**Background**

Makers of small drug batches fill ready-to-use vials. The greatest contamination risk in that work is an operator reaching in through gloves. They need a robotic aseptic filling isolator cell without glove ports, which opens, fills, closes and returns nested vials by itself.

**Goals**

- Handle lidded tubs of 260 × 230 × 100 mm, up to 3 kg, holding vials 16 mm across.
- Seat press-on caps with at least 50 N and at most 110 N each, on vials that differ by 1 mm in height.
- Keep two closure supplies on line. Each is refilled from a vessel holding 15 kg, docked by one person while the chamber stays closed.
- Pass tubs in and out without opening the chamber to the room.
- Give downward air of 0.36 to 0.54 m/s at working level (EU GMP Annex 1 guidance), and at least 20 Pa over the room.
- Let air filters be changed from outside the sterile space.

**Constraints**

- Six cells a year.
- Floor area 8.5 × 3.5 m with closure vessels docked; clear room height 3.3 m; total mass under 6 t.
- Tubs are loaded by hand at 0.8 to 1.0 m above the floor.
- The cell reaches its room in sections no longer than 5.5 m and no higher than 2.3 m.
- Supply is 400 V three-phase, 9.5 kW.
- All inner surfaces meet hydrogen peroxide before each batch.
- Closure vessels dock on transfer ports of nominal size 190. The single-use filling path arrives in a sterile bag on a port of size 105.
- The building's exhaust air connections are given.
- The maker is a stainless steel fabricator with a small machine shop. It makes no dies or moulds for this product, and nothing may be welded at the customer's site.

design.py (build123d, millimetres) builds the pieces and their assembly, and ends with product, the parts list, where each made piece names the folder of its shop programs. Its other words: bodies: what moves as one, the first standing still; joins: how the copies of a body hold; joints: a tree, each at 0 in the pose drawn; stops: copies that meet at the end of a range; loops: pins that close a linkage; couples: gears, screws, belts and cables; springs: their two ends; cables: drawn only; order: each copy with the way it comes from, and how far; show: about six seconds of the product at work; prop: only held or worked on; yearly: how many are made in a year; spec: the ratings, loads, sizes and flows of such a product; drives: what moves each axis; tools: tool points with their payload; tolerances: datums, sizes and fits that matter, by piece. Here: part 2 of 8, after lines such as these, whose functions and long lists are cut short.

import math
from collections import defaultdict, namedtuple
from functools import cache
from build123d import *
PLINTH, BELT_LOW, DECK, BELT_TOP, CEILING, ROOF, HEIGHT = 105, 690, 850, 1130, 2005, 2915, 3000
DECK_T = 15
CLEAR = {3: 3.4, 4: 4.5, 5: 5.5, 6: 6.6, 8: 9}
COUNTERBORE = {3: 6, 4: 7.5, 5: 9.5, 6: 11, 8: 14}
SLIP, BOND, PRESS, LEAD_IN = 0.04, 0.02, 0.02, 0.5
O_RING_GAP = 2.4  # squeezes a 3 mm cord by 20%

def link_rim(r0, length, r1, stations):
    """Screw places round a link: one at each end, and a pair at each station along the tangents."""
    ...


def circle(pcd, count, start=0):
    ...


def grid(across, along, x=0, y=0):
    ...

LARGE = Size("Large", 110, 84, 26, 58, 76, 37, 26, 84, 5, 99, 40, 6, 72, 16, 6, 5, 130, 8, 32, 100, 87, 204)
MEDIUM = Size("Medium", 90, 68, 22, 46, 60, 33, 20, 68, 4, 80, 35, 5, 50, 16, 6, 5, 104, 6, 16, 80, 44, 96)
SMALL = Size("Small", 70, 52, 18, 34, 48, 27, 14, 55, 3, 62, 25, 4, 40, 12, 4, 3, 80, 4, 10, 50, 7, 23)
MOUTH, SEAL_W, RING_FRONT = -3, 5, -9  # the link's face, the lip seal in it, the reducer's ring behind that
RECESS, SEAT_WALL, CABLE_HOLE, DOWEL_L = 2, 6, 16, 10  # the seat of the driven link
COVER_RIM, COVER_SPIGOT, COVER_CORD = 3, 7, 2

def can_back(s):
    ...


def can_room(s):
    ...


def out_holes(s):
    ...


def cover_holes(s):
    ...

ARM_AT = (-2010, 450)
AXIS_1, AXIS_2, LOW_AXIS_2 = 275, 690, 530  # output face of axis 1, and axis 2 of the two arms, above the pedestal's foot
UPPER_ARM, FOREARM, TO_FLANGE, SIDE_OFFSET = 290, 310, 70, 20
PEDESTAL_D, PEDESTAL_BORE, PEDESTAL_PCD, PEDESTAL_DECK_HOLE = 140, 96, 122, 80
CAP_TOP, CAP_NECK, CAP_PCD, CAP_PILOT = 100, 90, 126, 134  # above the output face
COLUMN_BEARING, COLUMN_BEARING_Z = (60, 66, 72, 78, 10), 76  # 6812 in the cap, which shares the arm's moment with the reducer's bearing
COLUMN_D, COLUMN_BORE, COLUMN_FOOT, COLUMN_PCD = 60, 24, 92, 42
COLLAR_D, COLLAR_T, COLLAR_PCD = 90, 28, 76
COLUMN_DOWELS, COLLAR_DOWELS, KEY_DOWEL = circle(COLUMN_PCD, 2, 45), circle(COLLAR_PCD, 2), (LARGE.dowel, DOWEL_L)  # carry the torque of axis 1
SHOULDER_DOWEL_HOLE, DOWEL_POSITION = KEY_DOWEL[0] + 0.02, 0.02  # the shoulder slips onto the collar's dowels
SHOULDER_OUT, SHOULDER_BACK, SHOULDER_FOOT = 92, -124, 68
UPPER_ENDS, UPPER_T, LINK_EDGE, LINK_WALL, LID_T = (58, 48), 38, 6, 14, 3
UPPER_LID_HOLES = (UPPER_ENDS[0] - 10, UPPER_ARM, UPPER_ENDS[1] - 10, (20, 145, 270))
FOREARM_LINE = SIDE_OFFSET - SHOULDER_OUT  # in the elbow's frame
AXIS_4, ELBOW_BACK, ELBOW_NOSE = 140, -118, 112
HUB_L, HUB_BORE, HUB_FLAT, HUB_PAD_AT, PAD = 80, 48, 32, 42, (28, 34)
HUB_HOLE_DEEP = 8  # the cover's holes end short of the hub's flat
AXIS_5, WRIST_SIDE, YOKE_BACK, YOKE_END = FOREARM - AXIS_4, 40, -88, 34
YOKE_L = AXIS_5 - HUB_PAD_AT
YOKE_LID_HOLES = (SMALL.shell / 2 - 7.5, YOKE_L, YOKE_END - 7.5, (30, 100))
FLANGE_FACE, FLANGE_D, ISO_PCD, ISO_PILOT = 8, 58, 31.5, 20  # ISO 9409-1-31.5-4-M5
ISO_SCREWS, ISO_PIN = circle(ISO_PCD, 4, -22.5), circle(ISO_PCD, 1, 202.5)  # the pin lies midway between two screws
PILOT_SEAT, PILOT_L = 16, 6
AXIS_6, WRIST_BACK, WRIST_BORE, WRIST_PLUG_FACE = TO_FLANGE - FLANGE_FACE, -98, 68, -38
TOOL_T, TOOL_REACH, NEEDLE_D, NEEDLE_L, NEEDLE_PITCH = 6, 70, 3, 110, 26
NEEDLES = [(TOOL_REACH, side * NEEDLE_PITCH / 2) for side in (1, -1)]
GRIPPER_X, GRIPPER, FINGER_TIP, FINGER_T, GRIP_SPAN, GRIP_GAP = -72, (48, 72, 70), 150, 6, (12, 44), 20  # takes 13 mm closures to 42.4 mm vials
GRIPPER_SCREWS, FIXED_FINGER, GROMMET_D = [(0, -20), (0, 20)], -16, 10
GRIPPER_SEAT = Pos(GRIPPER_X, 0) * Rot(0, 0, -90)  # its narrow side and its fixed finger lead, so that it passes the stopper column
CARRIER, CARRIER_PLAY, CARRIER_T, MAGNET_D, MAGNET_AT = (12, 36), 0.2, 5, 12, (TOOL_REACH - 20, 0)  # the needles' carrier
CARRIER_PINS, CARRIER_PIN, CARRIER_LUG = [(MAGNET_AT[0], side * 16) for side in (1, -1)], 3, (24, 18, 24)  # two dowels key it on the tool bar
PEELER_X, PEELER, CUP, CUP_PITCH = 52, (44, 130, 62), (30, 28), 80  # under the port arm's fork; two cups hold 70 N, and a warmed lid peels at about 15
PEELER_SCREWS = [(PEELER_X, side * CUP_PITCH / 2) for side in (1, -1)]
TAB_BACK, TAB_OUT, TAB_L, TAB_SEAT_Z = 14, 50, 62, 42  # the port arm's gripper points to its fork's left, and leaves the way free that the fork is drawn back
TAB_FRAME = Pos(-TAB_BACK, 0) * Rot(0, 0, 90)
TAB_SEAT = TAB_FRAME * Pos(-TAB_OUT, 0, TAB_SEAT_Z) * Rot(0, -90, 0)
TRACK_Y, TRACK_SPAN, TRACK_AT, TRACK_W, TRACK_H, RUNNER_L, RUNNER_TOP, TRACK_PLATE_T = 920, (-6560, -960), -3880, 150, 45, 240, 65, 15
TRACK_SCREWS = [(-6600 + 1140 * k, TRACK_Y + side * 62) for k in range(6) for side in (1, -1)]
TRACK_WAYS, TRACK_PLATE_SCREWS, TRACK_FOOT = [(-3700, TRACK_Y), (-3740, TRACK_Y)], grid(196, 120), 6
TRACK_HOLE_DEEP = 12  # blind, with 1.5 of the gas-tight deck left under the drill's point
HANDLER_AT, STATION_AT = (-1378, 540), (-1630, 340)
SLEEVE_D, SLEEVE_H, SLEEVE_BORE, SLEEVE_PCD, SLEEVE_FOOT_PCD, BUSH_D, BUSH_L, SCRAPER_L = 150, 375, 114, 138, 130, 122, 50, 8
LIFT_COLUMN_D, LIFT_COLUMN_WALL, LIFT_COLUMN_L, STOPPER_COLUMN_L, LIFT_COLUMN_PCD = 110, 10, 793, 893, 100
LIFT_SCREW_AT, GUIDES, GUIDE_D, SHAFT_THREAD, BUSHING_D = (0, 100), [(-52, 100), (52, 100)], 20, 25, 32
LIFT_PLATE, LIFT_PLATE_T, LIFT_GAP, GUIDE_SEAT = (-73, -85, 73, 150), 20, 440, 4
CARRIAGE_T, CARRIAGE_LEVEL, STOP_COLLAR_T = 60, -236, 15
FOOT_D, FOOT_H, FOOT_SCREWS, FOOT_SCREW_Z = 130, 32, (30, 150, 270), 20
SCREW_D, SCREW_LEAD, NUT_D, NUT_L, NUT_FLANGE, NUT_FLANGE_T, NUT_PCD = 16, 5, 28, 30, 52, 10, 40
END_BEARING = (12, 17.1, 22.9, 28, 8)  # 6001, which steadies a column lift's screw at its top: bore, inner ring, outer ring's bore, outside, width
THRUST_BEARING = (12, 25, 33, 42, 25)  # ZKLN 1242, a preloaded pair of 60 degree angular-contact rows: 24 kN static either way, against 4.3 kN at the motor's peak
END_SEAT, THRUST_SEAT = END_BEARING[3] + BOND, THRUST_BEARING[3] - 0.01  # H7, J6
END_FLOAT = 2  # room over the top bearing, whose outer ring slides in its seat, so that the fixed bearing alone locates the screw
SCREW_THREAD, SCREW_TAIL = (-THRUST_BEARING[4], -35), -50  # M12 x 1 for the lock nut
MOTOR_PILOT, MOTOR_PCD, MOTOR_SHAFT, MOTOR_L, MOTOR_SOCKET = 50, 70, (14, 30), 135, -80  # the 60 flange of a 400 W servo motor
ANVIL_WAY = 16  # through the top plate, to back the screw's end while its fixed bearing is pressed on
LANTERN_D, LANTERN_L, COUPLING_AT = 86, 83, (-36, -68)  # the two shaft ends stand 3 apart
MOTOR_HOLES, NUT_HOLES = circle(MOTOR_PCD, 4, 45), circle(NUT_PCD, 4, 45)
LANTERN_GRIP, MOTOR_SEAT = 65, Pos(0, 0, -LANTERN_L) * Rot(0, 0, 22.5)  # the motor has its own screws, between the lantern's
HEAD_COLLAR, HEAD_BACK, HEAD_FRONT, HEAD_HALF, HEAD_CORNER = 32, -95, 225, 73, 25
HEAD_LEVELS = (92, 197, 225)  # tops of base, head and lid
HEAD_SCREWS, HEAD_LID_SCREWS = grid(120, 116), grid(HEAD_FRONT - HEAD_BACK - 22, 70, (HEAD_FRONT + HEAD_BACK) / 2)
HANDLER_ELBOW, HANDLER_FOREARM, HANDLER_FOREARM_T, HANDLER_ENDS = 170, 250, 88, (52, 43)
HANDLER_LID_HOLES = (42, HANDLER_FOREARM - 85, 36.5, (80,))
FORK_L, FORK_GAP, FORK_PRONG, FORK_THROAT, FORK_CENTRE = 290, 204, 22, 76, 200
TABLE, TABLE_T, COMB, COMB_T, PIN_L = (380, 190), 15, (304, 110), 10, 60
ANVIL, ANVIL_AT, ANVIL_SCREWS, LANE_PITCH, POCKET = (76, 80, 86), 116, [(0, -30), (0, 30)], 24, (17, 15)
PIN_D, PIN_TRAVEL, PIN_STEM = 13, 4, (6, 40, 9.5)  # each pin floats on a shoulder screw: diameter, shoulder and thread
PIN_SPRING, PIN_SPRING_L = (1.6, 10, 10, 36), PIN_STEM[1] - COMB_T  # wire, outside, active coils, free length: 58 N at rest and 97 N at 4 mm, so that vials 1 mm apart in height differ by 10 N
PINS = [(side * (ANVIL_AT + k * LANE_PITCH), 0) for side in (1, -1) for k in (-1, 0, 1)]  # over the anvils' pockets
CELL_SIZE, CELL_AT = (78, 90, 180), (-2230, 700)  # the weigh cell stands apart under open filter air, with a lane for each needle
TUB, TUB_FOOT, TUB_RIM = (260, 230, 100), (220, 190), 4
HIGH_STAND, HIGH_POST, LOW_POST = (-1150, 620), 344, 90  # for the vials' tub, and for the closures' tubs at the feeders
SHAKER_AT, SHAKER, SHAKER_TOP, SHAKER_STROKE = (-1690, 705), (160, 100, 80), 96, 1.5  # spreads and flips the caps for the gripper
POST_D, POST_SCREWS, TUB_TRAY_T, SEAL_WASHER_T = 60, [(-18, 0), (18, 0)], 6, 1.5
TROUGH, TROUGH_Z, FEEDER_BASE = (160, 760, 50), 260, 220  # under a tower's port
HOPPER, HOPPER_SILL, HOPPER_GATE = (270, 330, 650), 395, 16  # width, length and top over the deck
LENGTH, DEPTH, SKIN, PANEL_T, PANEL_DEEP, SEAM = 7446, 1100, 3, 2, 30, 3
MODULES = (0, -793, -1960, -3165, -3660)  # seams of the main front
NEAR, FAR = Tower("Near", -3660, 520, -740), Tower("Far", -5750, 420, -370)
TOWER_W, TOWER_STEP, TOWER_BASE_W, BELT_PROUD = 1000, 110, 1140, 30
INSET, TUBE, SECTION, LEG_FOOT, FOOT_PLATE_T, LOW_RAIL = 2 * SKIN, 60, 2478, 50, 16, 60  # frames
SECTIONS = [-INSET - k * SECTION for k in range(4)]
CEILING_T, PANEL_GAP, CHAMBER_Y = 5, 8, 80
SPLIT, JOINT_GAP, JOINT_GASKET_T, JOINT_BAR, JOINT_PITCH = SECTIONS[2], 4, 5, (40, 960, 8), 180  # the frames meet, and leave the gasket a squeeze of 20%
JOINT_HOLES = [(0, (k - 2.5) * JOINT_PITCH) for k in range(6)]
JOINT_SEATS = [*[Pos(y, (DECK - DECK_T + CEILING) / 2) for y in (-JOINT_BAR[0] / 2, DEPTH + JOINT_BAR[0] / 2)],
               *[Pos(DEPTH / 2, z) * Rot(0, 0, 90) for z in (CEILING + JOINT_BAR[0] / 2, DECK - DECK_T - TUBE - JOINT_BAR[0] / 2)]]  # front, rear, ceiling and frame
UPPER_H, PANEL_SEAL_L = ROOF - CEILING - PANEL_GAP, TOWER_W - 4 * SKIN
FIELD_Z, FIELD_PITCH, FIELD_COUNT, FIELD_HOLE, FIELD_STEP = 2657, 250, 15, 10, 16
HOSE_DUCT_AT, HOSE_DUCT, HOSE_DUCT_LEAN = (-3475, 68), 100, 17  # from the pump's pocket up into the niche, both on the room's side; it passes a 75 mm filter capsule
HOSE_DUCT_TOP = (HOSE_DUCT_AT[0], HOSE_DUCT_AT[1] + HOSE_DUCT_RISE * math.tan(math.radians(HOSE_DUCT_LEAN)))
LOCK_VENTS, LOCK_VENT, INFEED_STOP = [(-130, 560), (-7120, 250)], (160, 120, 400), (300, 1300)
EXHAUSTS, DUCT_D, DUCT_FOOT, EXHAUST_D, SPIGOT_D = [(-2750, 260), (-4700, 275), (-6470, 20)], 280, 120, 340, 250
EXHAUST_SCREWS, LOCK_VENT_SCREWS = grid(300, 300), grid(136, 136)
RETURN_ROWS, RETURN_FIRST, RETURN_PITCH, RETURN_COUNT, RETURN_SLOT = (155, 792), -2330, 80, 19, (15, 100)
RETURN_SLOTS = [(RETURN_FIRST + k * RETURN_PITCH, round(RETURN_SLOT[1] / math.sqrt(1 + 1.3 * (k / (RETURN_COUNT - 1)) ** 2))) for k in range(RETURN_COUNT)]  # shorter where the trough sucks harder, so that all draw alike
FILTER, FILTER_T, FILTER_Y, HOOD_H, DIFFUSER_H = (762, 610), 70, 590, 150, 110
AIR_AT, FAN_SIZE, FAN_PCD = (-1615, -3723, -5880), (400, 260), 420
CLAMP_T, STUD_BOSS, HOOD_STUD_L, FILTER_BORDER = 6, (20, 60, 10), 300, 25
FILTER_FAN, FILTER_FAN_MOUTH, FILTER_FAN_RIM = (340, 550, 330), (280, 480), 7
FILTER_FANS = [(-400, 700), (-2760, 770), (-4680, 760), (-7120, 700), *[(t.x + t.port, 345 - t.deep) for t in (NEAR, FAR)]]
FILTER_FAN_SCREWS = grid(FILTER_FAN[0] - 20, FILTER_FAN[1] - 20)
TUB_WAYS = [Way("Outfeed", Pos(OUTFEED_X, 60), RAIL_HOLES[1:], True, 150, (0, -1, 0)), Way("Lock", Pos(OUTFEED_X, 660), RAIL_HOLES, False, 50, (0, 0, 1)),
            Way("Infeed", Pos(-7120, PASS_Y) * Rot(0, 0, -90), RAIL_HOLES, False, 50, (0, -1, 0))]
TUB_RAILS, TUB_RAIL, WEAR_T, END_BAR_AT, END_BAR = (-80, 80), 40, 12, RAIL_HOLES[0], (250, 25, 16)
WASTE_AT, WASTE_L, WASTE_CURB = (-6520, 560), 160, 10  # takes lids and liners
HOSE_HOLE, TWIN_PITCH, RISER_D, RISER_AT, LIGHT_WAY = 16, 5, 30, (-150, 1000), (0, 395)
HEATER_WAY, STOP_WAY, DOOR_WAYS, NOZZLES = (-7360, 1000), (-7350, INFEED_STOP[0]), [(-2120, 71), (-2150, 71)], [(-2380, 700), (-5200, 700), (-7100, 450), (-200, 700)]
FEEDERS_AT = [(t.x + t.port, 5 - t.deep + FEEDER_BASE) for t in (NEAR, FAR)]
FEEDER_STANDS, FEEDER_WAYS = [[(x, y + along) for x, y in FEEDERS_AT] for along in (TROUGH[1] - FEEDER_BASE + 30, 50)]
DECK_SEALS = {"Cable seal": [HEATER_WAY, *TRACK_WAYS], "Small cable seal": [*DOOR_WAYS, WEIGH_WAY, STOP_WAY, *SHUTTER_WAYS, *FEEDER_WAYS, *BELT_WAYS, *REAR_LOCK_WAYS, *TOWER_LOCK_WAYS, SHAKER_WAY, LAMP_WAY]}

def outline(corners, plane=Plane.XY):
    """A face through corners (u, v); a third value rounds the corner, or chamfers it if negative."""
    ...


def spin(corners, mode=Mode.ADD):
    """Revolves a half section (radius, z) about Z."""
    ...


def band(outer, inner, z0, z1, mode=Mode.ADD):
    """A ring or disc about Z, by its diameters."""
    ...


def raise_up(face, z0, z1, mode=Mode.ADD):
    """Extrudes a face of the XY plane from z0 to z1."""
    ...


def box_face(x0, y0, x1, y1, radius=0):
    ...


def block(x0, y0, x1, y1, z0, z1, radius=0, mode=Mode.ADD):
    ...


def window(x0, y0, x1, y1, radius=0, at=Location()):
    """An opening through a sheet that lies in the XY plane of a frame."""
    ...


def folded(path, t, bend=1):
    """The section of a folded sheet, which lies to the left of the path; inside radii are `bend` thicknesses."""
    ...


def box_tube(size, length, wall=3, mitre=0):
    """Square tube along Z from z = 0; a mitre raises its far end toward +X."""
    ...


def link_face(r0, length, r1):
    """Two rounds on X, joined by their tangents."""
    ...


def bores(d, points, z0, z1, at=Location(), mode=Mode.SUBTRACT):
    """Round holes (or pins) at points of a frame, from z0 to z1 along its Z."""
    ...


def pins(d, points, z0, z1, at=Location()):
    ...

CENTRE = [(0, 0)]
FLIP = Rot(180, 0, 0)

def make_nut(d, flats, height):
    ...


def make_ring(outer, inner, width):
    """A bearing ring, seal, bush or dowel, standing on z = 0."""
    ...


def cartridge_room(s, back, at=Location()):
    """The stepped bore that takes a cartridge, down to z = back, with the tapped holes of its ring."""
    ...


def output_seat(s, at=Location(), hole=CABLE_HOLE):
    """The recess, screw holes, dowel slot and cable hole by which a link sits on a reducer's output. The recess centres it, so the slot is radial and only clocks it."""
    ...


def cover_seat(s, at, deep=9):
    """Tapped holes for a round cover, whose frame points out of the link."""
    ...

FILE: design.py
@cache
def make_round_cover(s):
    """Domed, with a screwed rim and an O-ring on its spigot."""
    rim, spigot = s.shell / 2 - s.edge, can_room(s) / 2 - 0.05
    dome, inside, groove = rim - 7.5, spigot - 4, spigot - 1.55
    top = COVER_RIM + s.dome
    with BuildPart() as cover:
        spin([(0, top), (dome, top, s.dome - 0.5), (dome, COVER_RIM), (rim, COVER_RIM, -LEAD_IN), (rim, 0), (spigot, 0), (spigot, -2.2), (groove, -2.2), (groove, -4.8), (spigot, -4.8),
              (spigot, -COVER_SPIGOT, -LEAD_IN), (inside, -COVER_SPIGOT), (inside, top - 3, -(s.dome - 4) * 0.7), (0, top - 3)])
        bores(CLEAR[3], cover_holes(s), 0, COVER_RIM)
    return cover.part


# ---------------------------------------------------------------- six-axis arm
SHOULDER_BASE = Pos(0, SHOULDER_FOOT, -SHOULDER_OUT) * Rot(90, 0, 0)  # on axis 1, pointing up into the shoulder
ELBOW_FRONT = Pos(AXIS_4, 0, FOREARM_LINE) * Rot(0, 90, 0)
YOKE_IN_HUB = Pos(WRIST_SIDE, 0, AXIS_5) * Rot(0, -90, 0) * Rot(0, 0, 180)
HUB_PAD = Pos(HUB_FLAT, 0, HUB_PAD_AT) * Rot(0, 90, 0)
WRIST_SEAT = Pos(WRIST_SIDE, 0, -AXIS_6) * Rot(0, -90, 0)


def make_pedestal():
    """Screwed from below, with an O-ring round its foot outside the screws"""
    foot, r = -AXIS_1, PEDESTAL_D / 2
    with BuildPart() as pedestal:
        spin([(0, foot), (r - 3, foot), (r - 3, foot + O_RING_GAP), (r, foot + O_RING_GAP), (r, MOUTH + 2, -LEAD_IN), (CAP_PILOT / 2, MOUTH + 2, -LEAD_IN), (CAP_PILOT / 2, MOUTH), (0, MOUTH)])
        cartridge_room(LARGE, foot)
        band(PEDESTAL_BORE, 0, foot, foot + 140, Mode.SUBTRACT)
        bores(8, circle(PEDESTAL_PCD, 4, 45), foot, foot + 20)
        bores(4, circle(CAP_PCD, 4), MOUTH, MOUTH - 12)
    return pedestal.part


def make_pedestal_cap():
    r, neck, hollow, pilot = PEDESTAL_D / 2, CAP_NECK / 2, COLUMN_FOOT / 2 + 3, (CAP_PILOT - SLIP) / 2
    _, _, lip, seat, width = COLUMN_BEARING
    stop = COLUMN_BEARING_Z + width
    with BuildPart() as cap:
        spin([(hollow, MOUTH), (pilot, MOUTH), (pilot, MOUTH + 2.2), (r, MOUTH + 2.2), (r, MOUTH + 6, -LEAD_IN), (hollow + 6, MOUTH + 6), (hollow + 6, 30), (neck, 55), (neck, CAP_TOP, 3), (36, CAP_TOP), (36, CAP_TOP - 8),
              (COLUMN_D / 2 + 2, CAP_TOP - 8), (COLUMN_D / 2 + 2, stop + 1), (lip / 2, stop + 1), (lip / 2, stop), ((seat - PRESS) / 2, stop), ((seat - PRESS) / 2, 48), (hollow, 24)])
        bores(CLEAR[4], circle(CAP_PCD, 4), MOUTH, MOUTH + 6)
    return cap.part


def collar_top(axis_2):
    return axis_2 - SHOULDER_FOOT - AXIS_1


def column_top(axis_2):
    return collar_top(axis_2) - COLLAR_T + 3


def make_arm_column(axis_2):
    top = column_top(axis_2)
    with BuildPart() as column:
        spin([(COLUMN_BORE / 2, -RECESS), (COLUMN_FOOT / 2, -RECESS, -LEAD_IN), (COLUMN_FOOT / 2, SEAT_WALL, -LEAD_IN), ((COLUMN_D - SLIP) / 2, SEAT_WALL), ((COLUMN_D - SLIP) / 2, top, -1), (COLUMN_BORE / 2, top)])
        output_seat(LARGE)
        bores(6, circle(COLUMN_PCD, 4), top, top - 15)
        bores(KEY_DOWEL[0], COLUMN_DOWELS, top, top - KEY_DOWEL[1] / 2)
    return column.part


def make_column_collar():
    """Screwed to its column on the bench, where the two dowel holes are reamed through both and the pair is marked"""
    with BuildPart() as collar:
        spin([(COLUMN_BORE / 2, 2), (15 - SLIP, 2, -LEAD_IN), (15 - SLIP, 0), (COLLAR_D / 2, 0), (COLLAR_D / 2, -COLLAR_T, -2), (COLUMN_D / 2, -COLLAR_T), (COLUMN_D / 2, 3 - COLLAR_T), (COLUMN_BORE / 2, 3 - COLLAR_T)])
        bores(CLEAR[6], circle(COLUMN_PCD, 4), 0, -COLLAR_T)
        bores(COUNTERBORE[6], circle(COLUMN_PCD, 4), 0, -5)
        bores(CLEAR[5], circle(COLLAR_PCD, 4, 45), 0, -COLLAR_T)
        bores(KEY_DOWEL[0], COLUMN_DOWELS, 0, -COLLAR_T)
        bores(KEY_DOWEL[0], COLLAR_DOWELS, 0, -KEY_DOWEL[1] / 2)
    return collar.part


def round_edges(part, radius, *levels):
    """Rounds the outer rim of the faces at these levels."""
    fillet([edge for z in levels for face in part.faces().filter_by(Plane.XY) if abs(face.center().Z - z) < 0.01 for edge in face.outer_wire().edges()], radius)


def make_shoulder():
    r = LARGE.shell / 2
    with BuildPart() as shoulder:
        with BuildSketch():
            Circle(r)
            add(outline([(-r, 0), (r, 0), (r, SHOULDER_FOOT, 20), (-r, SHOULDER_FOOT, 20)]))
        extrude(amount=SHOULDER_BACK)
        block(-r, -r, r, SHOULDER_FOOT, MOUTH, 0, mode=Mode.SUBTRACT)
        round_edges(shoulder.part, LARGE.edge, MOUTH, SHOULDER_BACK)
        cartridge_room(LARGE, SHOULDER_BACK)
        cover_seat(LARGE, Pos(0, 0, SHOULDER_BACK) * FLIP)
        bores(30, CENTRE, 0, 3, SHOULDER_BASE)
        bores(20, CENTRE, 0, SHOULDER_FOOT - 30, SHOULDER_BASE)
        bores(5, circle(COLLAR_PCD, 4, 45), 0, 15, SHOULDER_BASE)
        bores(SHOULDER_DOWEL_HOLE, COLLAR_DOWELS, 0, KEY_DOWEL[1] / 2 + 1, SHOULDER_BASE)
    return shoulder.part


def make_upper_arm():
    with BuildPart() as arm:
        raise_up(link_face(UPPER_ENDS[0], UPPER_ARM, UPPER_ENDS[1]), -RECESS, UPPER_T)
        round_edges(arm.part, LINK_EDGE, -RECESS, UPPER_T)
        raise_up(link_face(UPPER_ENDS[0] - LINK_WALL, UPPER_ARM, UPPER_ENDS[1] - LINK_WALL), SEAT_WALL, UPPER_T, Mode.SUBTRACT)
        output_seat(LARGE)
        output_seat(MEDIUM, Pos(UPPER_ARM, 0, 0))
        bores(3, link_rim(*UPPER_LID_HOLES), UPPER_T, UPPER_T - 9)
    return arm.part


def make_upper_arm_lid():
    with BuildPart() as lid:
        raise_up(link_face(UPPER_ENDS[0] - 5, UPPER_ARM, UPPER_ENDS[1] - 5), 0, LID_T)
        bores(CLEAR[3], link_rim(*UPPER_LID_HOLES), 0, LID_T)
    return lid.part


def make_elbow():
    """Holds the cartridges of axes 3 and 4 at right angles."""
    r, nose = MEDIUM.shell / 2, SMALL.shell / 2
    half = nose + 7
    tangent = math.atan2(half, ELBOW_NOSE) + math.acos(r / math.hypot(ELBOW_NOSE, half))
    x, y = r * math.cos(tangent), r * math.sin(tangent)
    with BuildPart() as elbow:
        with BuildSketch(Plane.XY.offset(MOUTH)):
            with BuildLine():
                ThreePointArc((x, y), (-r, 0), (x, -y))
                Polyline((x, -y), (ELBOW_NOSE, -half), (ELBOW_NOSE, half), (x, y))
            make_face()
        extrude(amount=ELBOW_BACK - MOUTH)
        round_edges(elbow.part, MEDIUM.edge, MOUTH, ELBOW_BACK)
        pins(2 * nose, CENTRE, ELBOW_NOSE - AXIS_4 - 1, MOUTH, ELBOW_FRONT)
        cartridge_room(MEDIUM, ELBOW_BACK)
        cartridge_room(SMALL, -98, ELBOW_FRONT)
        bores(20, [(13, 10)], -98, 24 - AXIS_4, ELBOW_FRONT)
        cover_seat(MEDIUM, Pos(0, 0, ELBOW_BACK) * FLIP)
    return elbow.part


def make_forearm_hub():
    r = SMALL.shell / 2
    with BuildPart() as hub:
        spin([(0, -RECESS), (r, -RECESS, 2), (r, HUB_L, 2), (can_room(SMALL) / 2, HUB_L, -LEAD_IN), (can_room(SMALL) / 2, HUB_L - 8), (HUB_BORE / 2, HUB_L - 8), (HUB_BORE / 2, SEAT_WALL), (0, SEAT_WALL)])
        output_seat(SMALL)
        block(HUB_FLAT, -r, r + 1, r, HUB_PAD_AT - 28, HUB_PAD_AT + 28, mode=Mode.SUBTRACT)
        bores(CABLE_HOLE, CENTRE, 0, -20, HUB_PAD)
        bores(5, grid(*PAD), 0, -12, HUB_PAD)
        cover_seat(SMALL, Pos(0, 0, HUB_L) * Rot(0, 0, 60), HUB_HOLE_DEEP)
    return hub.part


def make_forearm():
    """Stands beside the wrist, and holds the cartridge of axis 5"""
    r, pad = SMALL.shell / 2, WRIST_SIDE - HUB_FLAT
    with BuildPart() as forearm:
        raise_up(link_face(r, YOKE_L, YOKE_END), YOKE_BACK, MOUTH)
        round_edges(forearm.part, SMALL.edge, MOUTH, YOKE_BACK)
        block(YOKE_L - 24, -22, YOKE_L + 24, 22, MOUTH, pad, 8)
        raise_up(link_face(r - 11, YOKE_L, YOKE_END - 11), YOKE_BACK, can_back(SMALL), Mode.SUBTRACT)
        block(44, -22.5, YOKE_L + 23, 22.5, YOKE_BACK, -12, 10.5, Mode.SUBTRACT)
        cartridge_room(SMALL, YOKE_BACK)
        bores(CABLE_HOLE, [(YOKE_L, 0)], -12, pad)
        bores(CLEAR[5], grid(*PAD, YOKE_L), -12, pad)
        bores(3, link_rim(*YOKE_LID_HOLES), YOKE_BACK, YOKE_BACK + 9)
    return forearm.part


def make_forearm_lid():
    """Dished for the loop of the bus cable"""
    with BuildPart() as lid:
        raise_up(link_face(SMALL.shell / 2 - 3.5, YOKE_L, YOKE_END - 3.5), 0, 12)
        raise_up(link_face(SMALL.shell / 2 - 11, YOKE_L, YOKE_END - 11), 0, 9, Mode.SUBTRACT)
        bores(CLEAR[3], link_rim(*YOKE_LID_HOLES), 0, 12)
    return lid.part


def make_wrist():
    r = SMALL.shell / 2
    with BuildPart() as wrist:
        block(WRIST_PLUG_FACE, -r, WRIST_SIDE + RECESS, r, WRIST_BACK, MOUTH, 13)
        round_edges(wrist.part, 2, MOUTH, WRIST_BACK)
        cartridge_room(SMALL, WRIST_BACK)
        band(WRIST_BORE, 0, WRIST_BACK, -54, Mode.SUBTRACT)
        bores(HUB_BORE, CENTRE, SEAT_WALL, WRIST_SIDE - WRIST_PLUG_FACE, WRIST_SEAT)
        output_seat(SMALL, WRIST_SEAT)
    return wrist.part


def make_wrist_cap(d, dome):
    """Bedded in silicone, so that the wrist is tight and has no outside screws"""
    r = d / 2
    with BuildPart() as cap:
        spin([(0, dome), (r + 2.5, dome, dome - 1), (r + 2.5, 0), (r - 0.1, 0), (r - 0.1, -3.5, -LEAD_IN), (r - 3, -3.5), (r - 3, dome - 3, -2), (0, dome - 3)])
    return cap.part


def make_tool_flange():
    """ISO 9409-1-31.5-4-M5, which centres a tool in its 20 H7 bore; the pattern is turned aside of the reducer's screws"""
    with BuildPart() as flange:
        spin([(0, -RECESS), (FLANGE_D / 2, -RECESS), (FLANGE_D / 2, FLANGE_FACE, -1), (0, FLANGE_FACE)])
        output_seat(SMALL, hole=ISO_PILOT)
        bores(COUNTERBORE[4], out_holes(SMALL), 3.5, FLANGE_FACE)
        bores(5, ISO_SCREWS, 0, FLANGE_FACE)
        bores(5, ISO_PIN, 0, FLANGE_FACE)
    return flange.part


def tool_seat():
    """A tool's holes for the flange's screws and pin, and for its pilot."""
    bores(CLEAR[5], ISO_SCREWS, 0, TOOL_T)
    bores(5, ISO_PIN, 0, TOOL_T)
    bores(PILOT_SEAT, CENTRE, 0, TOOL_T)


def make_tool_pilot():
    """Pressed into a tool, it centres it in the flange, and its grommet closes the flange's bore"""
    nose, seat = (ISO_PILOT - SLIP) / 2, PILOT_SEAT / 2 + PRESS
    with BuildPart() as pilot:
        spin([(GROMMET_D / 2, -PILOT_L), (nose, -PILOT_L, -LEAD_IN), (nose, 0), (seat, 0), (seat, TOOL_T, -LEAD_IN), (GROMMET_D / 2, TOOL_T)])
    return pilot.part


def make_tool_bar():
    """Carries the gripper, and has a notch that takes the needles' carrier"""
    tail, tip, half = GRIPPER_X - GRIPPER[1] / 2, TOOL_REACH + 12, FLANGE_D / 2
    root, notch = TOOL_REACH - CARRIER[0] / 2, CARRIER[1] / 2 + CARRIER_PLAY
    side = [(tail, half, 14), (tip, half, 4), (tip, notch, -3), (root, notch)]
    with BuildPart() as bar:
        raise_up(outline(side + [(x, -y, *size) for x, y, *size in side[::-1]]), 0, TOOL_T)
        tool_seat()
        bores(CLEAR[5], GRIPPER_SCREWS, 0, TOOL_T, GRIPPER_SEAT)
        bores(MAGNET_D, [MAGNET_AT], 0, TOOL_T)
        bores(CARRIER_PIN, CARRIER_PINS, 0, TOOL_T)
    return bar.part


def make_filling_needles():
    """Two needles in one carrier, which comes sterile in the beta bag with the 4 x 2 hoses on its 2.4 barbs.
    The port arm's fingers lie in the two grooves of its lug. On the tool bar it sits on two dowels, and a magnet holds its ferritic plate"""
    (w, d), x, (reach, wide, high) = CARRIER, TOOL_REACH, CARRIER_LUG
    with BuildPart() as carrier:
        block(MAGNET_AT[0] - 8, -24, x + 10, 24, -CARRIER_T, 0, 4)
        block(x - w / 2, -d / 2, x + w / 2, d / 2, 0, TOOL_T, 2)
        block(x + 4, -wide / 2, x + 4 + reach, wide / 2, -high, 0)
        for side in (1, -1):
            block(x + 10, side * (wide / 2 - 2), x + 4 + reach, side * wide / 2, -high / 2 - 6.1, 6.1 - high / 2, mode=Mode.SUBTRACT)
        bores(CARRIER_PIN + 0.1, CARRIER_PINS, -CARRIER_T, 0)
        pins(NEEDLE_D, NEEDLES, TOOL_T, NEEDLE_L)
        pins(2.4, NEEDLES, -18, -CARRIER_T)
        bores(1.6, NEEDLES, -18, NEEDLE_L)
    return carrier.part


def make_gripper():
    """With its fixed finger, which reaches past the needles"""
    w, d, h = GRIPPER
    with BuildPart() as gripper:
        block(-w / 2, -d / 2, w / 2, d / 2, TOOL_T, TOOL_T + h, 6)
        block(-6, FIXED_FINGER - FINGER_T, 6, FIXED_FINGER, TOOL_T + h, FINGER_TIP)
        block(-6.05, FIXED_FINGER + GRIP_SPAN[0], 6.05, FIXED_FINGER + GRIP_SPAN[1] + FINGER_T, h - 20, TOOL_T + h, mode=Mode.SUBTRACT)
        bores(5, GRIPPER_SCREWS, TOOL_T, TOOL_T + 12)
    return gripper.part


def make_gripper_finger():
    with BuildPart() as finger:
        block(-6, FIXED_FINGER + GRIP_GAP, 6, FIXED_FINGER + GRIP_GAP + FINGER_T, GRIPPER[2] - 19.95, FINGER_TIP)
    return finger.part


def make_peeler():
    """Its two bellows cups take a warmed lid by its far edge, and then the liner"""
    (w, d, h), (cup, reach) = PEELER, CUP
    with BuildPart() as peeler:
        block(PEELER_X - w / 2, -d / 2, PEELER_X + w / 2, d / 2, TOOL_T, TOOL_T + h, 8)
        with BuildPart(mode=Mode.PRIVATE) as bellows:
            spin([(0, 0), (7, 0), (7, 10), (cup / 2 - 2, 15), (8, 20), (cup / 2, reach), (cup / 2 - 1, reach), (3, 21), (0, 21)])
        add([bellows.part.moved(Pos(x, y, TOOL_T + h)) for x, y in PEELER_SCREWS])
        bores(5, PEELER_SCREWS, TOOL_T, TOOL_T + 12)
    return peeler.part


def track_section(play=0):
    neck, head, step = 40 + play, 48 + play, 28 - play
    return Plane.YZ * outline([(neck, 0), (neck, step), (head, step), (head, TRACK_H + play), (-head, TRACK_H + play), (-head, step), (-neck, step), (-neck, 0)])


def make_track():
    """Its guides, motor, rail brake and cable chain lie inside, and hydraulic buffers in its end blocks"""
    low, high, end = TRACK_SPAN[0] - RUNNER_L / 2, TRACK_SPAN[1] + RUNNER_L / 2, 30
    with BuildPart() as track:
        extrude(track_section().moved(Pos(low, 0)), high - low, dir=(1, 0, 0))
        block(low, -TRACK_W / 2, high, TRACK_W / 2, 0, TRACK_FOOT)
        for x in (low - end, high):
            block(x, -TRACK_W / 2, x + end, TRACK_W / 2, 0, RUNNER_TOP - 5)
        bores(CLEAR[6], TRACK_SCREWS, 0, TRACK_FOOT, Pos(0, -TRACK_Y))
    return track.part


def make_runner():
    with BuildPart() as runner:
        block(-RUNNER_L / 2, -TRACK_W / 2, RUNNER_L / 2, TRACK_W / 2, 18, RUNNER_TOP, 6)
        extrude(track_section(0.05), RUNNER_L, both=True, mode=Mode.SUBTRACT)
        bores(8, TRACK_PLATE_SCREWS, RUNNER_TOP - 18, RUNNER_TOP)
        bores(COUNTERBORE[8], circle(PEDESTAL_PCD, 4, 45), RUNNER_TOP - 9, RUNNER_TOP)  # room for the heads of the pedestal's screws
    return runner.part


def make_track_plate():
    """Seen from below"""
    with BuildPart() as plate:
        block(-RUNNER_L / 2, -TRACK_W / 2, RUNNER_L / 2, TRACK_W / 2, -TRACK_PLATE_T, 0, 12)
        bores(PEDESTAL_DECK_HOLE, CENTRE, -TRACK_PLATE_T, 0)
        bores(CLEAR[8], [*TRACK_PLATE_SCREWS, *circle(PEDESTAL_PCD, 4, 45)], -TRACK_PLATE_T, 0)
    return plate.part


# ---------------------------------------------------------------- lifts
def make_sleeve():
    r = SLEEVE_D / 2
    with BuildPart() as sleeve:
        spin([(SLEEVE_BORE / 2, 0), (r - 3, 0), (r - 3, O_RING_GAP), (r, O_RING_GAP), (r, SLEEVE_H, -LEAD_IN), (BUSH_D / 2, SLEEVE_H, -LEAD_IN), (BUSH_D / 2, SLEEVE_H - BUSH_L - SCRAPER_L), (SLEEVE_BORE / 2, SLEEVE_H - BUSH_L - SCRAPER_L)])
        bores(8, circle(SLEEVE_FOOT_PCD, 4, 45), 0, 20)
        bores(5, circle(SLEEVE_PCD, 4, 45), SLEEVE_H, SLEEVE_H - 18)
    return sleeve.part


def make_sleeve_cap():
    with BuildPart() as cap:
        spin([(SLEEVE_BORE / 2, 0), (SLEEVE_D / 2, 0), (SLEEVE_D / 2, 10, -LEAD_IN), (SLEEVE_BORE / 2, 10, -LEAD_IN)])
        bores(CLEAR[5], circle(SLEEVE_PCD, 4, 45), 0, 10)
    return cap.part

def make_lift_top_plate():
    with BuildPart() as plate:
        block(*LIFT_PLATE, -LIFT_PLATE_T, 0, 12)
        bores(SLEEVE_BORE, CENTRE, -LIFT_PLATE_T, 0)
        bores(CLEAR[8], [*circle(SLEEVE_FOOT_PCD, 4, 45), *GUIDES], -LIFT_PLATE_T, 0)
        bores(COUNTERBORE[8], GUIDES, -9, 0)
        bores(GUIDE_D, GUIDES, -LIFT_PLATE_T, GUIDE_SEAT - LIFT_PLATE_T)
        bores(END_SEAT, [LIFT_SCREW_AT], -LIFT_PLATE_T, END_BEARING[4] + END_FLOAT - LIFT_PLATE_T)
        bores(ANVIL_WAY, [LIFT_SCREW_AT], -LIFT_PLATE_T, 0)
    return plate.part


def make_lift_bottom_plate():
    with BuildPart() as plate:
        block(LIFT_PLATE[0], 52, *LIFT_PLATE[2:], 0, LIFT_PLATE_T, 12)
        bores(CLEAR[8], GUIDES, 0, LIFT_PLATE_T)
        bores(GUIDE_D, GUIDES, LIFT_PLATE_T - GUIDE_SEAT, LIFT_PLATE_T)
        motor_seat(LIFT_PLATE_T, Pos(*LIFT_SCREW_AT))
    return plate.part


def motor_seat(t, at=Location()):
    bores(THRUST_BEARING[2], CENTRE, 0, t, at)
    bores(5, MOTOR_HOLES, 0, t, at)


def make_carriage(turning):
    """With a cartridge for the handler's turn, or with a plain boss for the stopper column."""
    bottom = MOUTH - CARRIAGE_T
    with BuildPart() as carriage:
        block(LIFT_PLATE[0], -66, LIFT_PLATE[2], 130, bottom, MOUTH, 20)
        bores(BUSHING_D + SLIP, GUIDES, bottom, MOUTH)
        bores(NUT_D + 0.5, [LIFT_SCREW_AT], bottom, MOUTH)
        bores(5, NUT_HOLES, bottom, bottom + 15, Pos(*LIFT_SCREW_AT))
        if turning:
            cartridge_room(LARGE, bottom)
        else:
            band(LARGE.out - 3 * SLIP, 0, MOUTH, 0)
            bores(LARGE.out_m, out_holes(LARGE), 0, -16)
            bores(50, CENTRE, bottom, 0)
    return carriage.part


def make_column_foot():
    with BuildPart() as foot:
        spin([(0, -RECESS), (FOOT_D / 2, -RECESS, -LEAD_IN), (FOOT_D / 2, FOOT_H, -LEAD_IN), (LIFT_COLUMN_D / 2, FOOT_H, -1), (LIFT_COLUMN_D / 2, SEAT_WALL), (0, SEAT_WALL)])
        output_seat(LARGE)
        for angle in FOOT_SCREWS:
            bores(CLEAR[6], CENTRE, LIFT_COLUMN_D / 2 - 2, FOOT_D / 2, radial(angle, FOOT_SCREW_Z))
    return foot.part


def radial(angle, z):
    return Pos(0, 0, z) * Rot(0, 0, angle) * Rot(0, 90, 0)


def make_lift_column(length):
    inner = LIFT_COLUMN_D - 2 * LIFT_COLUMN_WALL
    with BuildPart() as column:
        band(LIFT_COLUMN_D - 2 * SLIP, inner, 0, length)
        bores(5, circle(LIFT_COLUMN_PCD, 6), length, length - 14)
        for angle in FOOT_SCREWS:
            bores(6, CENTRE, inner / 2 - 2, LIFT_COLUMN_D / 2, radial(angle, FOOT_SCREW_Z - SEAT_WALL))
    return column.part


def make_guide_shaft(length):
    with BuildPart() as shaft:
        band(GUIDE_D - SLIP, 0, 0, length)
        bores(8, CENTRE, 0, SHAFT_THREAD)
        bores(8, CENTRE, length - SHAFT_THREAD, length)
    return shaft.part


def make_ball_screw(length):
    """z = 0 is the shoulder at its fixed bearing."""
    journal, (seat, thread) = END_BEARING[0] / 2 + 0.005, SCREW_THREAD
    top = [(SCREW_D / 2, length), (journal, length), (journal, length + END_BEARING[4]), (0, length + END_BEARING[4])]
    with BuildPart() as screw:
        spin([(0, SCREW_TAIL), (5, SCREW_TAIL), (5, thread), (6, thread), (6, seat), (journal, seat), (journal, 0), (SCREW_D / 2, 0), *top])
    return screw.part


@cache
def make_screw_nut():
    with BuildPart() as nut:
        band(NUT_FLANGE, SCREW_D + 0.1, -NUT_FLANGE_T, 0)
        band(NUT_D, SCREW_D + 0.1, 0, NUT_L)
        bores(CLEAR[5], NUT_HOLES, -NUT_FLANGE_T, 0)
    return nut.part


def make_lantern():
    """Holds the screw's fixed bearing, and centres the motor under it."""
    lip, seat, width = THRUST_BEARING[2] / 2, THRUST_SEAT / 2, THRUST_BEARING[4]
    with BuildPart() as lantern:
        spin([(seat, 0, -LEAD_IN), (LANTERN_D / 2, 0, -LEAD_IN), (LANTERN_D / 2, -LANTERN_L, -LEAD_IN), (MOTOR_PILOT / 2, -LANTERN_L, -LEAD_IN), (MOTOR_PILOT / 2, -width - 8), (lip, -width - 8), (lip, -width), (seat, -width)])
        bores(CLEAR[5], MOTOR_HOLES, -LANTERN_L, 0)
        bores(COUNTERBORE[5], MOTOR_HOLES, -LANTERN_L, -LANTERN_GRIP)
        bores(5, MOTOR_HOLES, 0, 14, MOTOR_SEAT)
        for z in (COUPLING_AT[0] - 6, COUPLING_AT[1] + 6):
            bores(10, CENTRE, 20, LANTERN_D / 2, radial(0, z))
    return lantern.part


def make_coupling():
    with BuildPart() as coupling:
        top, bottom = COUPLING_AT
        step, bore = SCREW_TAIL - 1.5, MOTOR_SHAFT[0] / 2
        spin([(5, top), (16, top), (16, bottom), (bore, bottom), (bore, step), (5, step)])
    return coupling.part


def make_lift_motor():
    with BuildPart() as motor:
        block(-30, -30, 30, 30, -7, 0, 2)
        raise_up(outline([(x, y, -18) for x, y in ((-30, -30), (30, -30), (30, 30), (-30, 30))]), -MOTOR_L, -7)
        band(MOTOR_PILOT - SLIP, 0, 0, 3)
        block(29, -10, 44, 10, MOTOR_SOCKET - 15, MOTOR_SOCKET + 15)
        bores(CLEAR[5], MOTOR_HOLES, -7, 0)
        bores(MOTOR_SHAFT[0] + 0.06, CENTRE, -60, 3)
    return motor.part


# ---------------------------------------------------------------- tub handler
def make_head_collar():
    with BuildPart() as collar:
        spin([(35, 2), (40 - SLIP, 2, -LEAD_IN), (40 - SLIP, 0), (HEAD_HALF - 3, 0), (HEAD_HALF - 3, -20), (LIFT_COLUMN_D / 2 + 4, -HEAD_COLLAR - 3), (LIFT_COLUMN_D / 2, -HEAD_COLLAR - 3),
              (LIFT_COLUMN_D / 2, -HEAD_COLLAR), (35, -HEAD_COLLAR)])
        bores(CLEAR[5], circle(LIFT_COLUMN_PCD, 6), -HEAD_COLLAR, 0)
    return collar.part


def make_head_base():
    top = HEAD_LEVELS[0]
    with BuildPart() as base:
        block(HEAD_BACK, -HEAD_HALF, -HEAD_BACK, HEAD_HALF, 0, top, HEAD_CORNER)
        round_edges(base.part, 8, 0)
        block(HEAD_BACK + 8, -50, -HEAD_BACK - 8, 50, 10, top, 16, Mode.SUBTRACT)
        bores(80, CENTRE, 0, 10)
        bores(CLEAR[5], circle(LIFT_COLUMN_PCD, 6), 0, 10)
        bores(6, HEAD_SCREWS, top, top - 24)
    return base.part


ELBOW_IN_HEAD = Pos(HANDLER_ELBOW, 0, HEAD_LEVELS[0] + MOUTH) * FLIP


def make_handler_head():
    bottom, top = HEAD_LEVELS[:2]
    with BuildPart() as head:
        block(HEAD_BACK, -HEAD_HALF, HEAD_FRONT, HEAD_HALF, bottom, top, HEAD_CORNER)
        block(HEAD_BACK + 16, 8 - HEAD_HALF, HEAD_FRONT - 16, HEAD_HALF - 8, bottom + 54, top, 14, Mode.SUBTRACT)
        block(HEAD_BACK + 16, 8 - HEAD_HALF, 115, HEAD_HALF - 8, bottom + 10, top, 14, Mode.SUBTRACT)
        cartridge_room(MEDIUM, -60, ELBOW_IN_HEAD)
        bores(60, CENTRE, bottom, bottom + 10)
        bores(CLEAR[6], HEAD_SCREWS, bottom, bottom + 10)
        bores(4, HEAD_LID_SCREWS, top, top - 15)
    return head.part


def make_head_lid():
    t = HEAD_LEVELS[2] - HEAD_LEVELS[1]
    with BuildPart() as lid:
        block(HEAD_BACK, -HEAD_HALF, HEAD_FRONT, HEAD_HALF, 0, t, HEAD_CORNER)
        round_edges(lid.part, 6, t)
        block(HEAD_BACK + 18, 8 - HEAD_HALF, HEAD_FRONT - 18, HEAD_HALF - 8, 0, t - 6, 14, Mode.SUBTRACT)
        bores(CLEAR[4], HEAD_LID_SCREWS, 0, t)
        bores(COUNTERBORE[4], HEAD_LID_SCREWS, t - 5, t)
    return lid.part


WRIST_IN_FOREARM = Pos(HANDLER_FOREARM, 0, HANDLER_FOREARM_T - MOUTH)


def make_handler_forearm():
    r0, length, r1, _ = HANDLER_LID_HOLES
    with BuildPart() as forearm:
        raise_up(link_face(HANDLER_ENDS[0], HANDLER_FOREARM, HANDLER_ENDS[1]), -RECESS, HANDLER_FOREARM_T)
        round_edges(forearm.part, 5, -RECESS, HANDLER_FOREARM_T)
        raise_up(link_face(r0 - 5, length, r1 - 5), SEAT_WALL, HANDLER_FOREARM_T, Mode.SUBTRACT)
        output_seat(MEDIUM)
        cartridge_room(SMALL, -HANDLER_FOREARM_T - 5, WRIST_IN_FOREARM)
        bores(WRIST_BORE, [(HANDLER_FOREARM, 0)], -RECESS, 36)
        bores(12, CENTRE, -10, 45, Pos(HANDLER_FOREARM - WRIST_BORE / 2, 0, 20) * Rot(0, -45, 0))  # cable way to the wrist
        bores(3, link_rim(*HANDLER_LID_HOLES), HANDLER_FOREARM_T, HANDLER_FOREARM_T - 9)
    return forearm.part


def make_handler_lid():
    r0, length, r1, _ = HANDLER_LID_HOLES
    with BuildPart() as lid:
        raise_up(link_face(r0 + 5, length, r1 + 5), 0, LID_T)
        bores(CLEAR[3], link_rim(*HANDLER_LID_HOLES), 0, LID_T)
    return lid.part


def fork_face(tail, radius):
    inner, outer = FORK_GAP / 2, FORK_GAP / 2 + FORK_PRONG
    half = [(-tail, 30, radius), (30, 30, 15), (52, outer, 30), (FORK_L, outer, 8), (FORK_L, inner, 8), (FORK_THROAT, inner, 14)]
    return outline(half + [(x, -y, r) for x, y, r in half[::-1]])


def make_fork():
    """Takes a tub under its rim."""
    with BuildPart() as fork:
        raise_up(fork_face(30, 25), 0, TOOL_T)
        tool_seat()
    return fork.part


def make_port_fork():
    """The port arm's fork, which also carries the lid peeler and, on a tab folded from its side, a gripper"""
    tail = 30 + TAB_BACK
    with BuildPart() as fork:
        raise_up(fork_face(tail, 0), 0, TOOL_T)
        fillet(fork.edges().filter_by(Axis.Z).sort_by_distance((-tail, 30, 0))[0], 25)
        extrude(TAB_FRAME * (Plane.XZ * folded([(-TAB_OUT - TOOL_T, TAB_L), (-TAB_OUT - TOOL_T, 0), (-30, 0)], TOOL_T, 2)), 30, both=True)
        tool_seat()
        bores(CLEAR[5], PEELER_SCREWS, 0, TOOL_T)
        bores(CLEAR[5], GRIPPER_SCREWS, 0, TOOL_T, TAB_SEAT)
    return fork.part


# ---------------------------------------------------------------- stopper station and tub stands
def make_station_table():
    with BuildPart() as table:
        block(-TABLE[0] / 2, -TABLE[1] / 2, TABLE[0] / 2, TABLE[1] / 2, 0, TABLE_T, 20)
        bores(SLEEVE_BORE, CENTRE, 0, TABLE_T)
        bores(CLEAR[5], [*circle(SLEEVE_PCD, 4, 45), *[(side * (ANVIL_AT + x), y) for side in (1, -1) for x, y in ANVIL_SCREWS]], 0, TABLE_T)
    return table.part


def make_anvil():
    """Bears three vials while the pins press their caps home."""
    w, d, h = ANVIL
    with BuildPart() as anvil:
        block(-w / 2, -d / 2, w / 2, d / 2, 0, h, 6)
        bores(POCKET[0], [(x - ANVIL_AT, 0) for x, _ in PINS[:3]], h - POCKET[1], h)
        bores(5, ANVIL_SCREWS, 0, 19)
    return anvil.part


def make_weigh_cell():
    w, d, h = CELL_SIZE
    with BuildPart() as weigh:
        block(-w / 2, -d / 2, w / 2, d / 2, 0, h, 6)
        bores(POCKET[0], [(y, 0) for _, y in NEEDLES], h - POCKET[1], h)
        bores(6, POST_SCREWS, 0, 16)
    return weigh.part


def make_comb():
    with BuildPart() as comb:
        with BuildSketch():
            Circle(COMB[1] / 2 + 3)
            add(box_face(-COMB[0] / 2, -16, COMB[0] / 2, 16, 12))
        extrude(amount=COMB_T)
        bores(CLEAR[5], circle(LIFT_COLUMN_PCD, 6), 0, COMB_T)
        bores(PIN_STEM[0], PINS, 0, COMB_T)
    return comb.part


def make_stopper_pin(threaded=True):
    """A cup, which keeps its spring's wear away from the vials. Its rim stops on the comb."""
    r, bore = PIN_D / 2, (PIN_SPRING[1] + 0.5) / 2
    with BuildPart() as pin:
        spin([(0, -PIN_SPRING_L), (bore, -PIN_SPRING_L), (bore, -PIN_TRAVEL), (r, -PIN_TRAVEL), (r, -PIN_L, -1.5), (0, -PIN_L)])
        if threaded:
            bores(5, CENTRE, -PIN_SPRING_L, -PIN_SPRING_L - 14)
    return pin.part


def make_pin_spring():
    wire, outer, _, _ = PIN_SPRING
    return make_ring(outer, outer - 2 * wire, PIN_SPRING_L)


def make_shoulder_screw():
    """ISO 7379"""
    d, length, thread = PIN_STEM
    with BuildPart() as screw:
        spin([(0, -length - thread), (2.5, -length - thread), (2.5, -length), ((d - SLIP) / 2, -length), ((d - SLIP) / 2, 0), (5, 0), (5, 4.5), (0, 4.5)])
        with BuildSketch(Plane.XY.offset(4.5)):
            RegularPolygon(1.5, 6, major_radius=False)
        extrude(amount=-2.5, mode=Mode.SUBTRACT)
    return screw.part


def make_shaker_base():
    """Its voice coils and leaf springs lie inside"""
    w, d, h = SHAKER
    with BuildPart() as base:
        block(-w / 2, -d / 2, w / 2, d / 2, 0, h, 15)
        band(60.06, 0, 50, h, Mode.SUBTRACT)
        band(71, 0, 40 - SHAKER_STROKE, 50 + SHAKER_STROKE, Mode.SUBTRACT)
        bores(6, POST_SCREWS, 0, 16)
    return base.part


def make_shaker_platform():
    x, y = TUB_FOOT
    with BuildPart() as platform:
        spin([(0, 40), (35, 40), (35, 50), (30, 50), (30, SHAKER_TOP - 8), (0, SHAKER_TOP - 8)])
        block(-x / 2, -y / 2, x / 2, y / 2, SHAKER_TOP - 8, SHAKER_TOP, 15)
    return platform.part


def make_post(height):
    with BuildPart() as post:
        band(POST_D, 0, 0, height)
        bores(6, POST_SCREWS, 0, 16)
    return post.part


def make_tub_tray():
    """Square, so that a fork can set a tub down either way round."""
    with BuildPart() as plate:
        half = TUB_FOOT[0] / 2
        block(-half, -half, half, half, -TUB_TRAY_T, 0, 15)
    return plate.part


def countersunk(d, points, top, deep):
    with Locations(*[(x, y, top) for x, y in points]):
        CounterSinkHole(CLEAR[d] / 2, 1.12 * d + 0.03, deep + 1, 90)


def make_feeder():
    """Its hopper takes what falls from the port, and its gate lets one layer along the trough, until its light barrier has counted forty into a tub. Both lift off the drive, for washing.
    Its origin lies on the deck, under its base"""
    (w, length, high), (wide, along, top) = TROUGH, HOPPER
    with BuildPart() as feeder:
        block(-60, -90, 60, 90, 0, TROUGH_Z - 3, 20)
        block(-w / 2, -FEEDER_BASE, w / 2, length - FEEDER_BASE, TROUGH_Z - 3, TROUGH_Z + high)
        for inset, mode in ((0, Mode.ADD), (3, Mode.SUBTRACT)):
            side = [(w / 2 - inset, TROUGH_Z), (w / 2 - inset, TROUGH_Z + high), (wide / 2 - inset, HOPPER_SILL), (wide / 2 - inset, top)]
            extrude(Plane.XZ.offset(FEEDER_BASE - inset) * outline(side + [(-x, z) for x, z in side[::-1]]), along - 2 * inset, dir=BACK, mode=mode)
        block(3 - w / 2, 3 - FEEDER_BASE, w / 2 - 3, length, TROUGH_Z, TROUGH_Z + HOPPER_GATE, mode=Mode.SUBTRACT)
        block(3 - w / 2, along - FEEDER_BASE, w / 2 - 3, length, TROUGH_Z, TROUGH_Z + high, mode=Mode.SUBTRACT)
        block(3 - wide / 2, -FEEDER_BASE, wide / 2 - 3, 3 - FEEDER_BASE, HOPPER_SILL, top, mode=Mode.SUBTRACT)
        bores(6, POST_SCREWS, 0, 16)
    return feeder.part


def make_tub(nest):
    """A tub with its nest of vials, or the shaker's tray, in which closures lie in one loose layer."""
    (w, d, h), (x, y) = TUB, TUB_FOOT
    with BuildPart() as tub:
        loft([box_face(-x / 2, -y / 2, x / 2, y / 2, 12), box_face(-x / 2 - 8, -y / 2 - 5, x / 2 + 8, y / 2 + 5, 12).moved(Pos(0, 0, h - TUB_RIM))])
        block(-w / 2, -d / 2, w / 2, d / 2, h - TUB_RIM, h, 15)
        block(-x / 2, -y / 2, x / 2, y / 2, h - 25, h, 10, Mode.SUBTRACT)
        vials = [(i * NEEDLE_PITCH, j * NEEDLE_PITCH) for i in (-3, -2, -1, 0, 1, 2, 3) for j in (-2.5, -1.5, -0.5, 0.5, 1.5, 2.5)]
        if nest:
            pins(16, vials, h - 25, h - 6)
    return tub.part


# ---------------------------------------------------------------- frames and decks
def face_of(side, x, y, z):
    """The frame of a panel: X along it, Y up, Z out of the cell."""
    return Pos(x, y, z) * Rot(0, 0, {"front": 0, "right": 90, "rear": 180, "left": -90}[side]) * Rot(90, 0, 0)


ALONG_X, ALONG_Y = Rot(0, -90, 0), Rot(-90, 0, 0)  # a tube's length toward -X, toward +Y
FRONT_FACE = face_of("front", 0, 0, 0)


@cache
def make_tube(size, length, mitre=0):
    with BuildPart() as tube:
        box_tube(size, length, mitre=mitre)
    return tube.part


def make_foot_plate():
    with BuildPart() as plate:
        block(-TUBE / 2, -TUBE / 2, TUBE / 2, TUBE / 2, -FOOT_PLATE_T, 0, 4)
        bores(16, CENTRE, -FOOT_PLATE_T, 0)
    return plate.part


def make_levelling_foot():
    with BuildPart() as foot:
        spin([(0, 0), (28, 0), (28, 8), (12, 18), (8, 18), (8, 85), (0, 85)])
        add(make_nut(15, 24, 8).moved(Pos(0, 0, LEG_FOOT - FOOT_PLATE_T - 8)))
    return foot.part


def plan(k, inset, tongue, gap=JOINT_GAP):
    """The outline of a horizontal plate of section k. tongue(tower) gives the corners of what reaches into a tower."""
    right, left = [(-inset, SECTIONS[1]), (SECTIONS[1], SPLIT + gap / 2), (SPLIT - gap / 2, inset - LENGTH)][k]
    return outline([(right, DEPTH - inset), (left, DEPTH - inset), *([(left, inset), (right, inset)] if k == 0 else tongue((NEAR, FAR)[k - 1], left, right))])


def make_deck(k):
    def tongue(t, left, right):
        front, back = -t.deep - TOWER_STEP, INSET if t is NEAR else SKIN
        return [(left, SKIN), (t.x - TOWER_BASE_W, SKIN), (t.x - TOWER_BASE_W, front), (t.x, front), (t.x, back), (right, back)]

    with BuildPart() as deck:
        raise_up(plan(k, INSET, tongue), -DECK_T, 0)
        for places, hole, pcd in (([ARM_AT], PEDESTAL_DECK_HOLE, PEDESTAL_PCD), ((HANDLER_AT, STATION_AT), SLEEVE_BORE, SLEEVE_FOOT_PCD)):
            for place in within(k, places):
                bores(hole, [place], -DECK_T, 0)
                bores(CLEAR[8], circle(pcd, 4, 45), -DECK_T, 0, Pos(*place))
        for place in within(k, [HIGH_STAND, SHAKER_AT, *FEEDERS_AT, *FEEDER_STANDS, CELL_AT]):
            bores(CLEAR[6], POST_SCREWS, -DECK_T, 0, Pos(*place))
        for way in [way for way in TUB_WAYS if within(k, [tuple(way.at.position)])]:
            bores(6, [(x, y) for x in TUB_RAILS for y in way.screws], -DECK_T, 0, way.at)
            bores(CLEAR[6], POST_SCREWS, -DECK_T, 0, way.at * Pos(0, way.belt))
        bores(6, within(k, TRACK_SCREWS), -TRACK_HOLE_DEEP, 0)
        bores(HOSE_HOLE, within(k, sum(DECK_SEALS.values(), [])), -DECK_T, 0)
        for place in within(k, NOZZLES):
            bores(12, [place], -DECK_T, 0)
        if k == 0:
            bores(RISER_D, [RISER_AT], -DECK_T, 0)
            with BuildSketch():
                for x, length in RETURN_SLOTS:
                    with Locations(*[(x, y) for y in RETURN_ROWS]):
                        SlotOverall(length, RETURN_SLOT[0], 90)
            extrude(amount=-DECK_T, mode=Mode.SUBTRACT)
        if k == 1:
            hose_duct_mouth(Pos(*HOSE_DUCT_TOP))
        for place in within(k, [WASTE_AT]):
            bores(DUCT_D + 0.4, [place], -DECK_T, 0)
    return deck.part


def hose_duct_mouth(at):
    across = HOSE_DUCT / 2 - SKIN
    along = across / math.cos(math.radians(HOSE_DUCT_LEAN))
    window(-across, -along, across, along, 4, at)


def make_joint_bar():
    w, length, t = JOINT_BAR
    with BuildPart() as bar:
        block(-w / 2, -length / 2, w / 2, length / 2, 0, t)
        bores(CLEAR[8], JOINT_HOLES, 0, t)
    return bar.part


def make_joint_gasket():
    """One ring between the edges of the two modules' decks, walls and ceilings."""
    (w, length, _), t = JOINT_BAR, JOINT_GASKET_T / 2
    with BuildPart() as gasket:
        block(-w, DECK - DECK_T, DEPTH + w, CEILING, -t, t)
        block((DEPTH - length) / 2, CEILING - CEILING_T, (DEPTH + length) / 2, CEILING + w, -t, t)
        window(SKIN, DECK, DEPTH - SKIN, CEILING - CEILING_T)
        for seat in JOINT_SEATS[:3]:
            bores(CLEAR[8], JOINT_HOLES, -t, t, seat)
    return gasket.part


def tower_tongue(inset, corner):
    return lambda t, left, right: [(left, inset), (t.x - TOWER_W + inset, inset), (t.x - TOWER_W + inset, inset - t.deep, corner), (t.x - inset, inset - t.deep, corner), (t.x - inset, inset), (right, inset)]


def within(k, places):
    return [place for place in places if SECTIONS[k + 1] < place[0] < SECTIONS[k]]


def exhausts(k):
    return within(k, EXHAUSTS)


def make_ceiling(k):
    with BuildPart() as ceiling:
        raise_up(plan(k, SKIN, tower_tongue(SKIN, SKIN)), -CEILING_T, 0)
        at = Pos(AIR_AT[k], FILTER_Y)
        for side in (1, -1):
            window(side * FILTER_BORDER, FILTER_BORDER - FILTER[1] / 2, side * (FILTER[0] - FILTER_BORDER), FILTER[1] / 2 - FILTER_BORDER, 15, at)
        bores(10, [LIGHT_WAY], -CEILING_T, 0, at)
        if k == 0:
            bores(RISER_D, [RISER_AT], -CEILING_T, 0)
        for place in exhausts(k):
            bores(DUCT_D - 2 * PANEL_T, [place], -CEILING_T, 0)
            bores(5, EXHAUST_SCREWS, -CEILING_T, 0, Pos(*place))
        for place in within(k, LOCK_VENTS):
            bores(LOCK_VENT[1], [place], -CEILING_T, 0)
            bores(5, LOCK_VENT_SCREWS, -CEILING_T, 0, Pos(*place))
        for place in within(k, FILTER_FANS):
            window(*[side * size / 2 for side in (-1, 1) for size in FILTER_FAN_MOUTH], 15, Pos(*place))
            bores(5, FILTER_FAN_SCREWS, -CEILING_T, 0, Pos(*place))
    return ceiling.part


def upper_panels():
    """Each upper panel: piece, width and place."""
    z, half = ROOF - UPPER_H / 2, DEPTH / 2
    front = zip(("Outfeed upper panel", "Window upper panel", "Door upper panel", "Short upper panel"), MODULES, MODULES[1:])
    front = [*front, ("Gap upper panel", NEAR.x - TOWER_W, FAR.x), ("Infeed upper panel", FAR.x - TOWER_W, -LENGTH)]
    panels = [(name, a - b, face_of("front", (a + b) / 2, 0, z)) for name, a, b in front]
    panels += [("Rear upper panel", LENGTH / 6, face_of("rear", -LENGTH * (k + 0.5) / 6, DEPTH, z)) for k in range(6)]
    panels += [("End upper panel", DEPTH - 2 * PANEL_DEEP, face_of(side, x, half, z)) for side, x in (("right", 0), ("left", -LENGTH))]
    for t in (NEAR, FAR):
        w = t.deep - PANEL_DEEP
        panels.append(("Tower upper panel", TOWER_W, face_of("front", t.x - TOWER_W / 2, -t.deep, z)))
        panels += [(f"{t.name} tower side panel", w, face_of(side, x, -w / 2, z)) for side, x in (("right", t.x), ("left", t.x - TOWER_W))]
    return panels


UPPER_WIDTHS = {name: w for name, w, _ in upper_panels()}
FIELDS = {"Outfeed upper panel": 1, "Window upper panel": 3, "Door upper panel": 3, "Tower upper panel": 2}
FIXED_PANELS = ("End upper panel", "Near tower side panel", "Far tower side panel")  # the others come off from the room: one screw out, the foot swung forward, and the top drops off two pins


def field_places(name):
    count = FIELDS.get(name, 0)
    return [((k - (count - 1) / 2) * FIELD_PITCH, FIELD_Z - ROOF + UPPER_H / 2) for k in range(count)]


def flange_holes(w, h, inward, back=PANEL_DEEP / 2 + 2):
    """The frame and the places of two screws in a tray's top flange."""
    return Pos(0, h / 2, -back) * Rot(-90, 0, 0), [(side * (w / 2 - inward), 0) for side in (1, -1)]
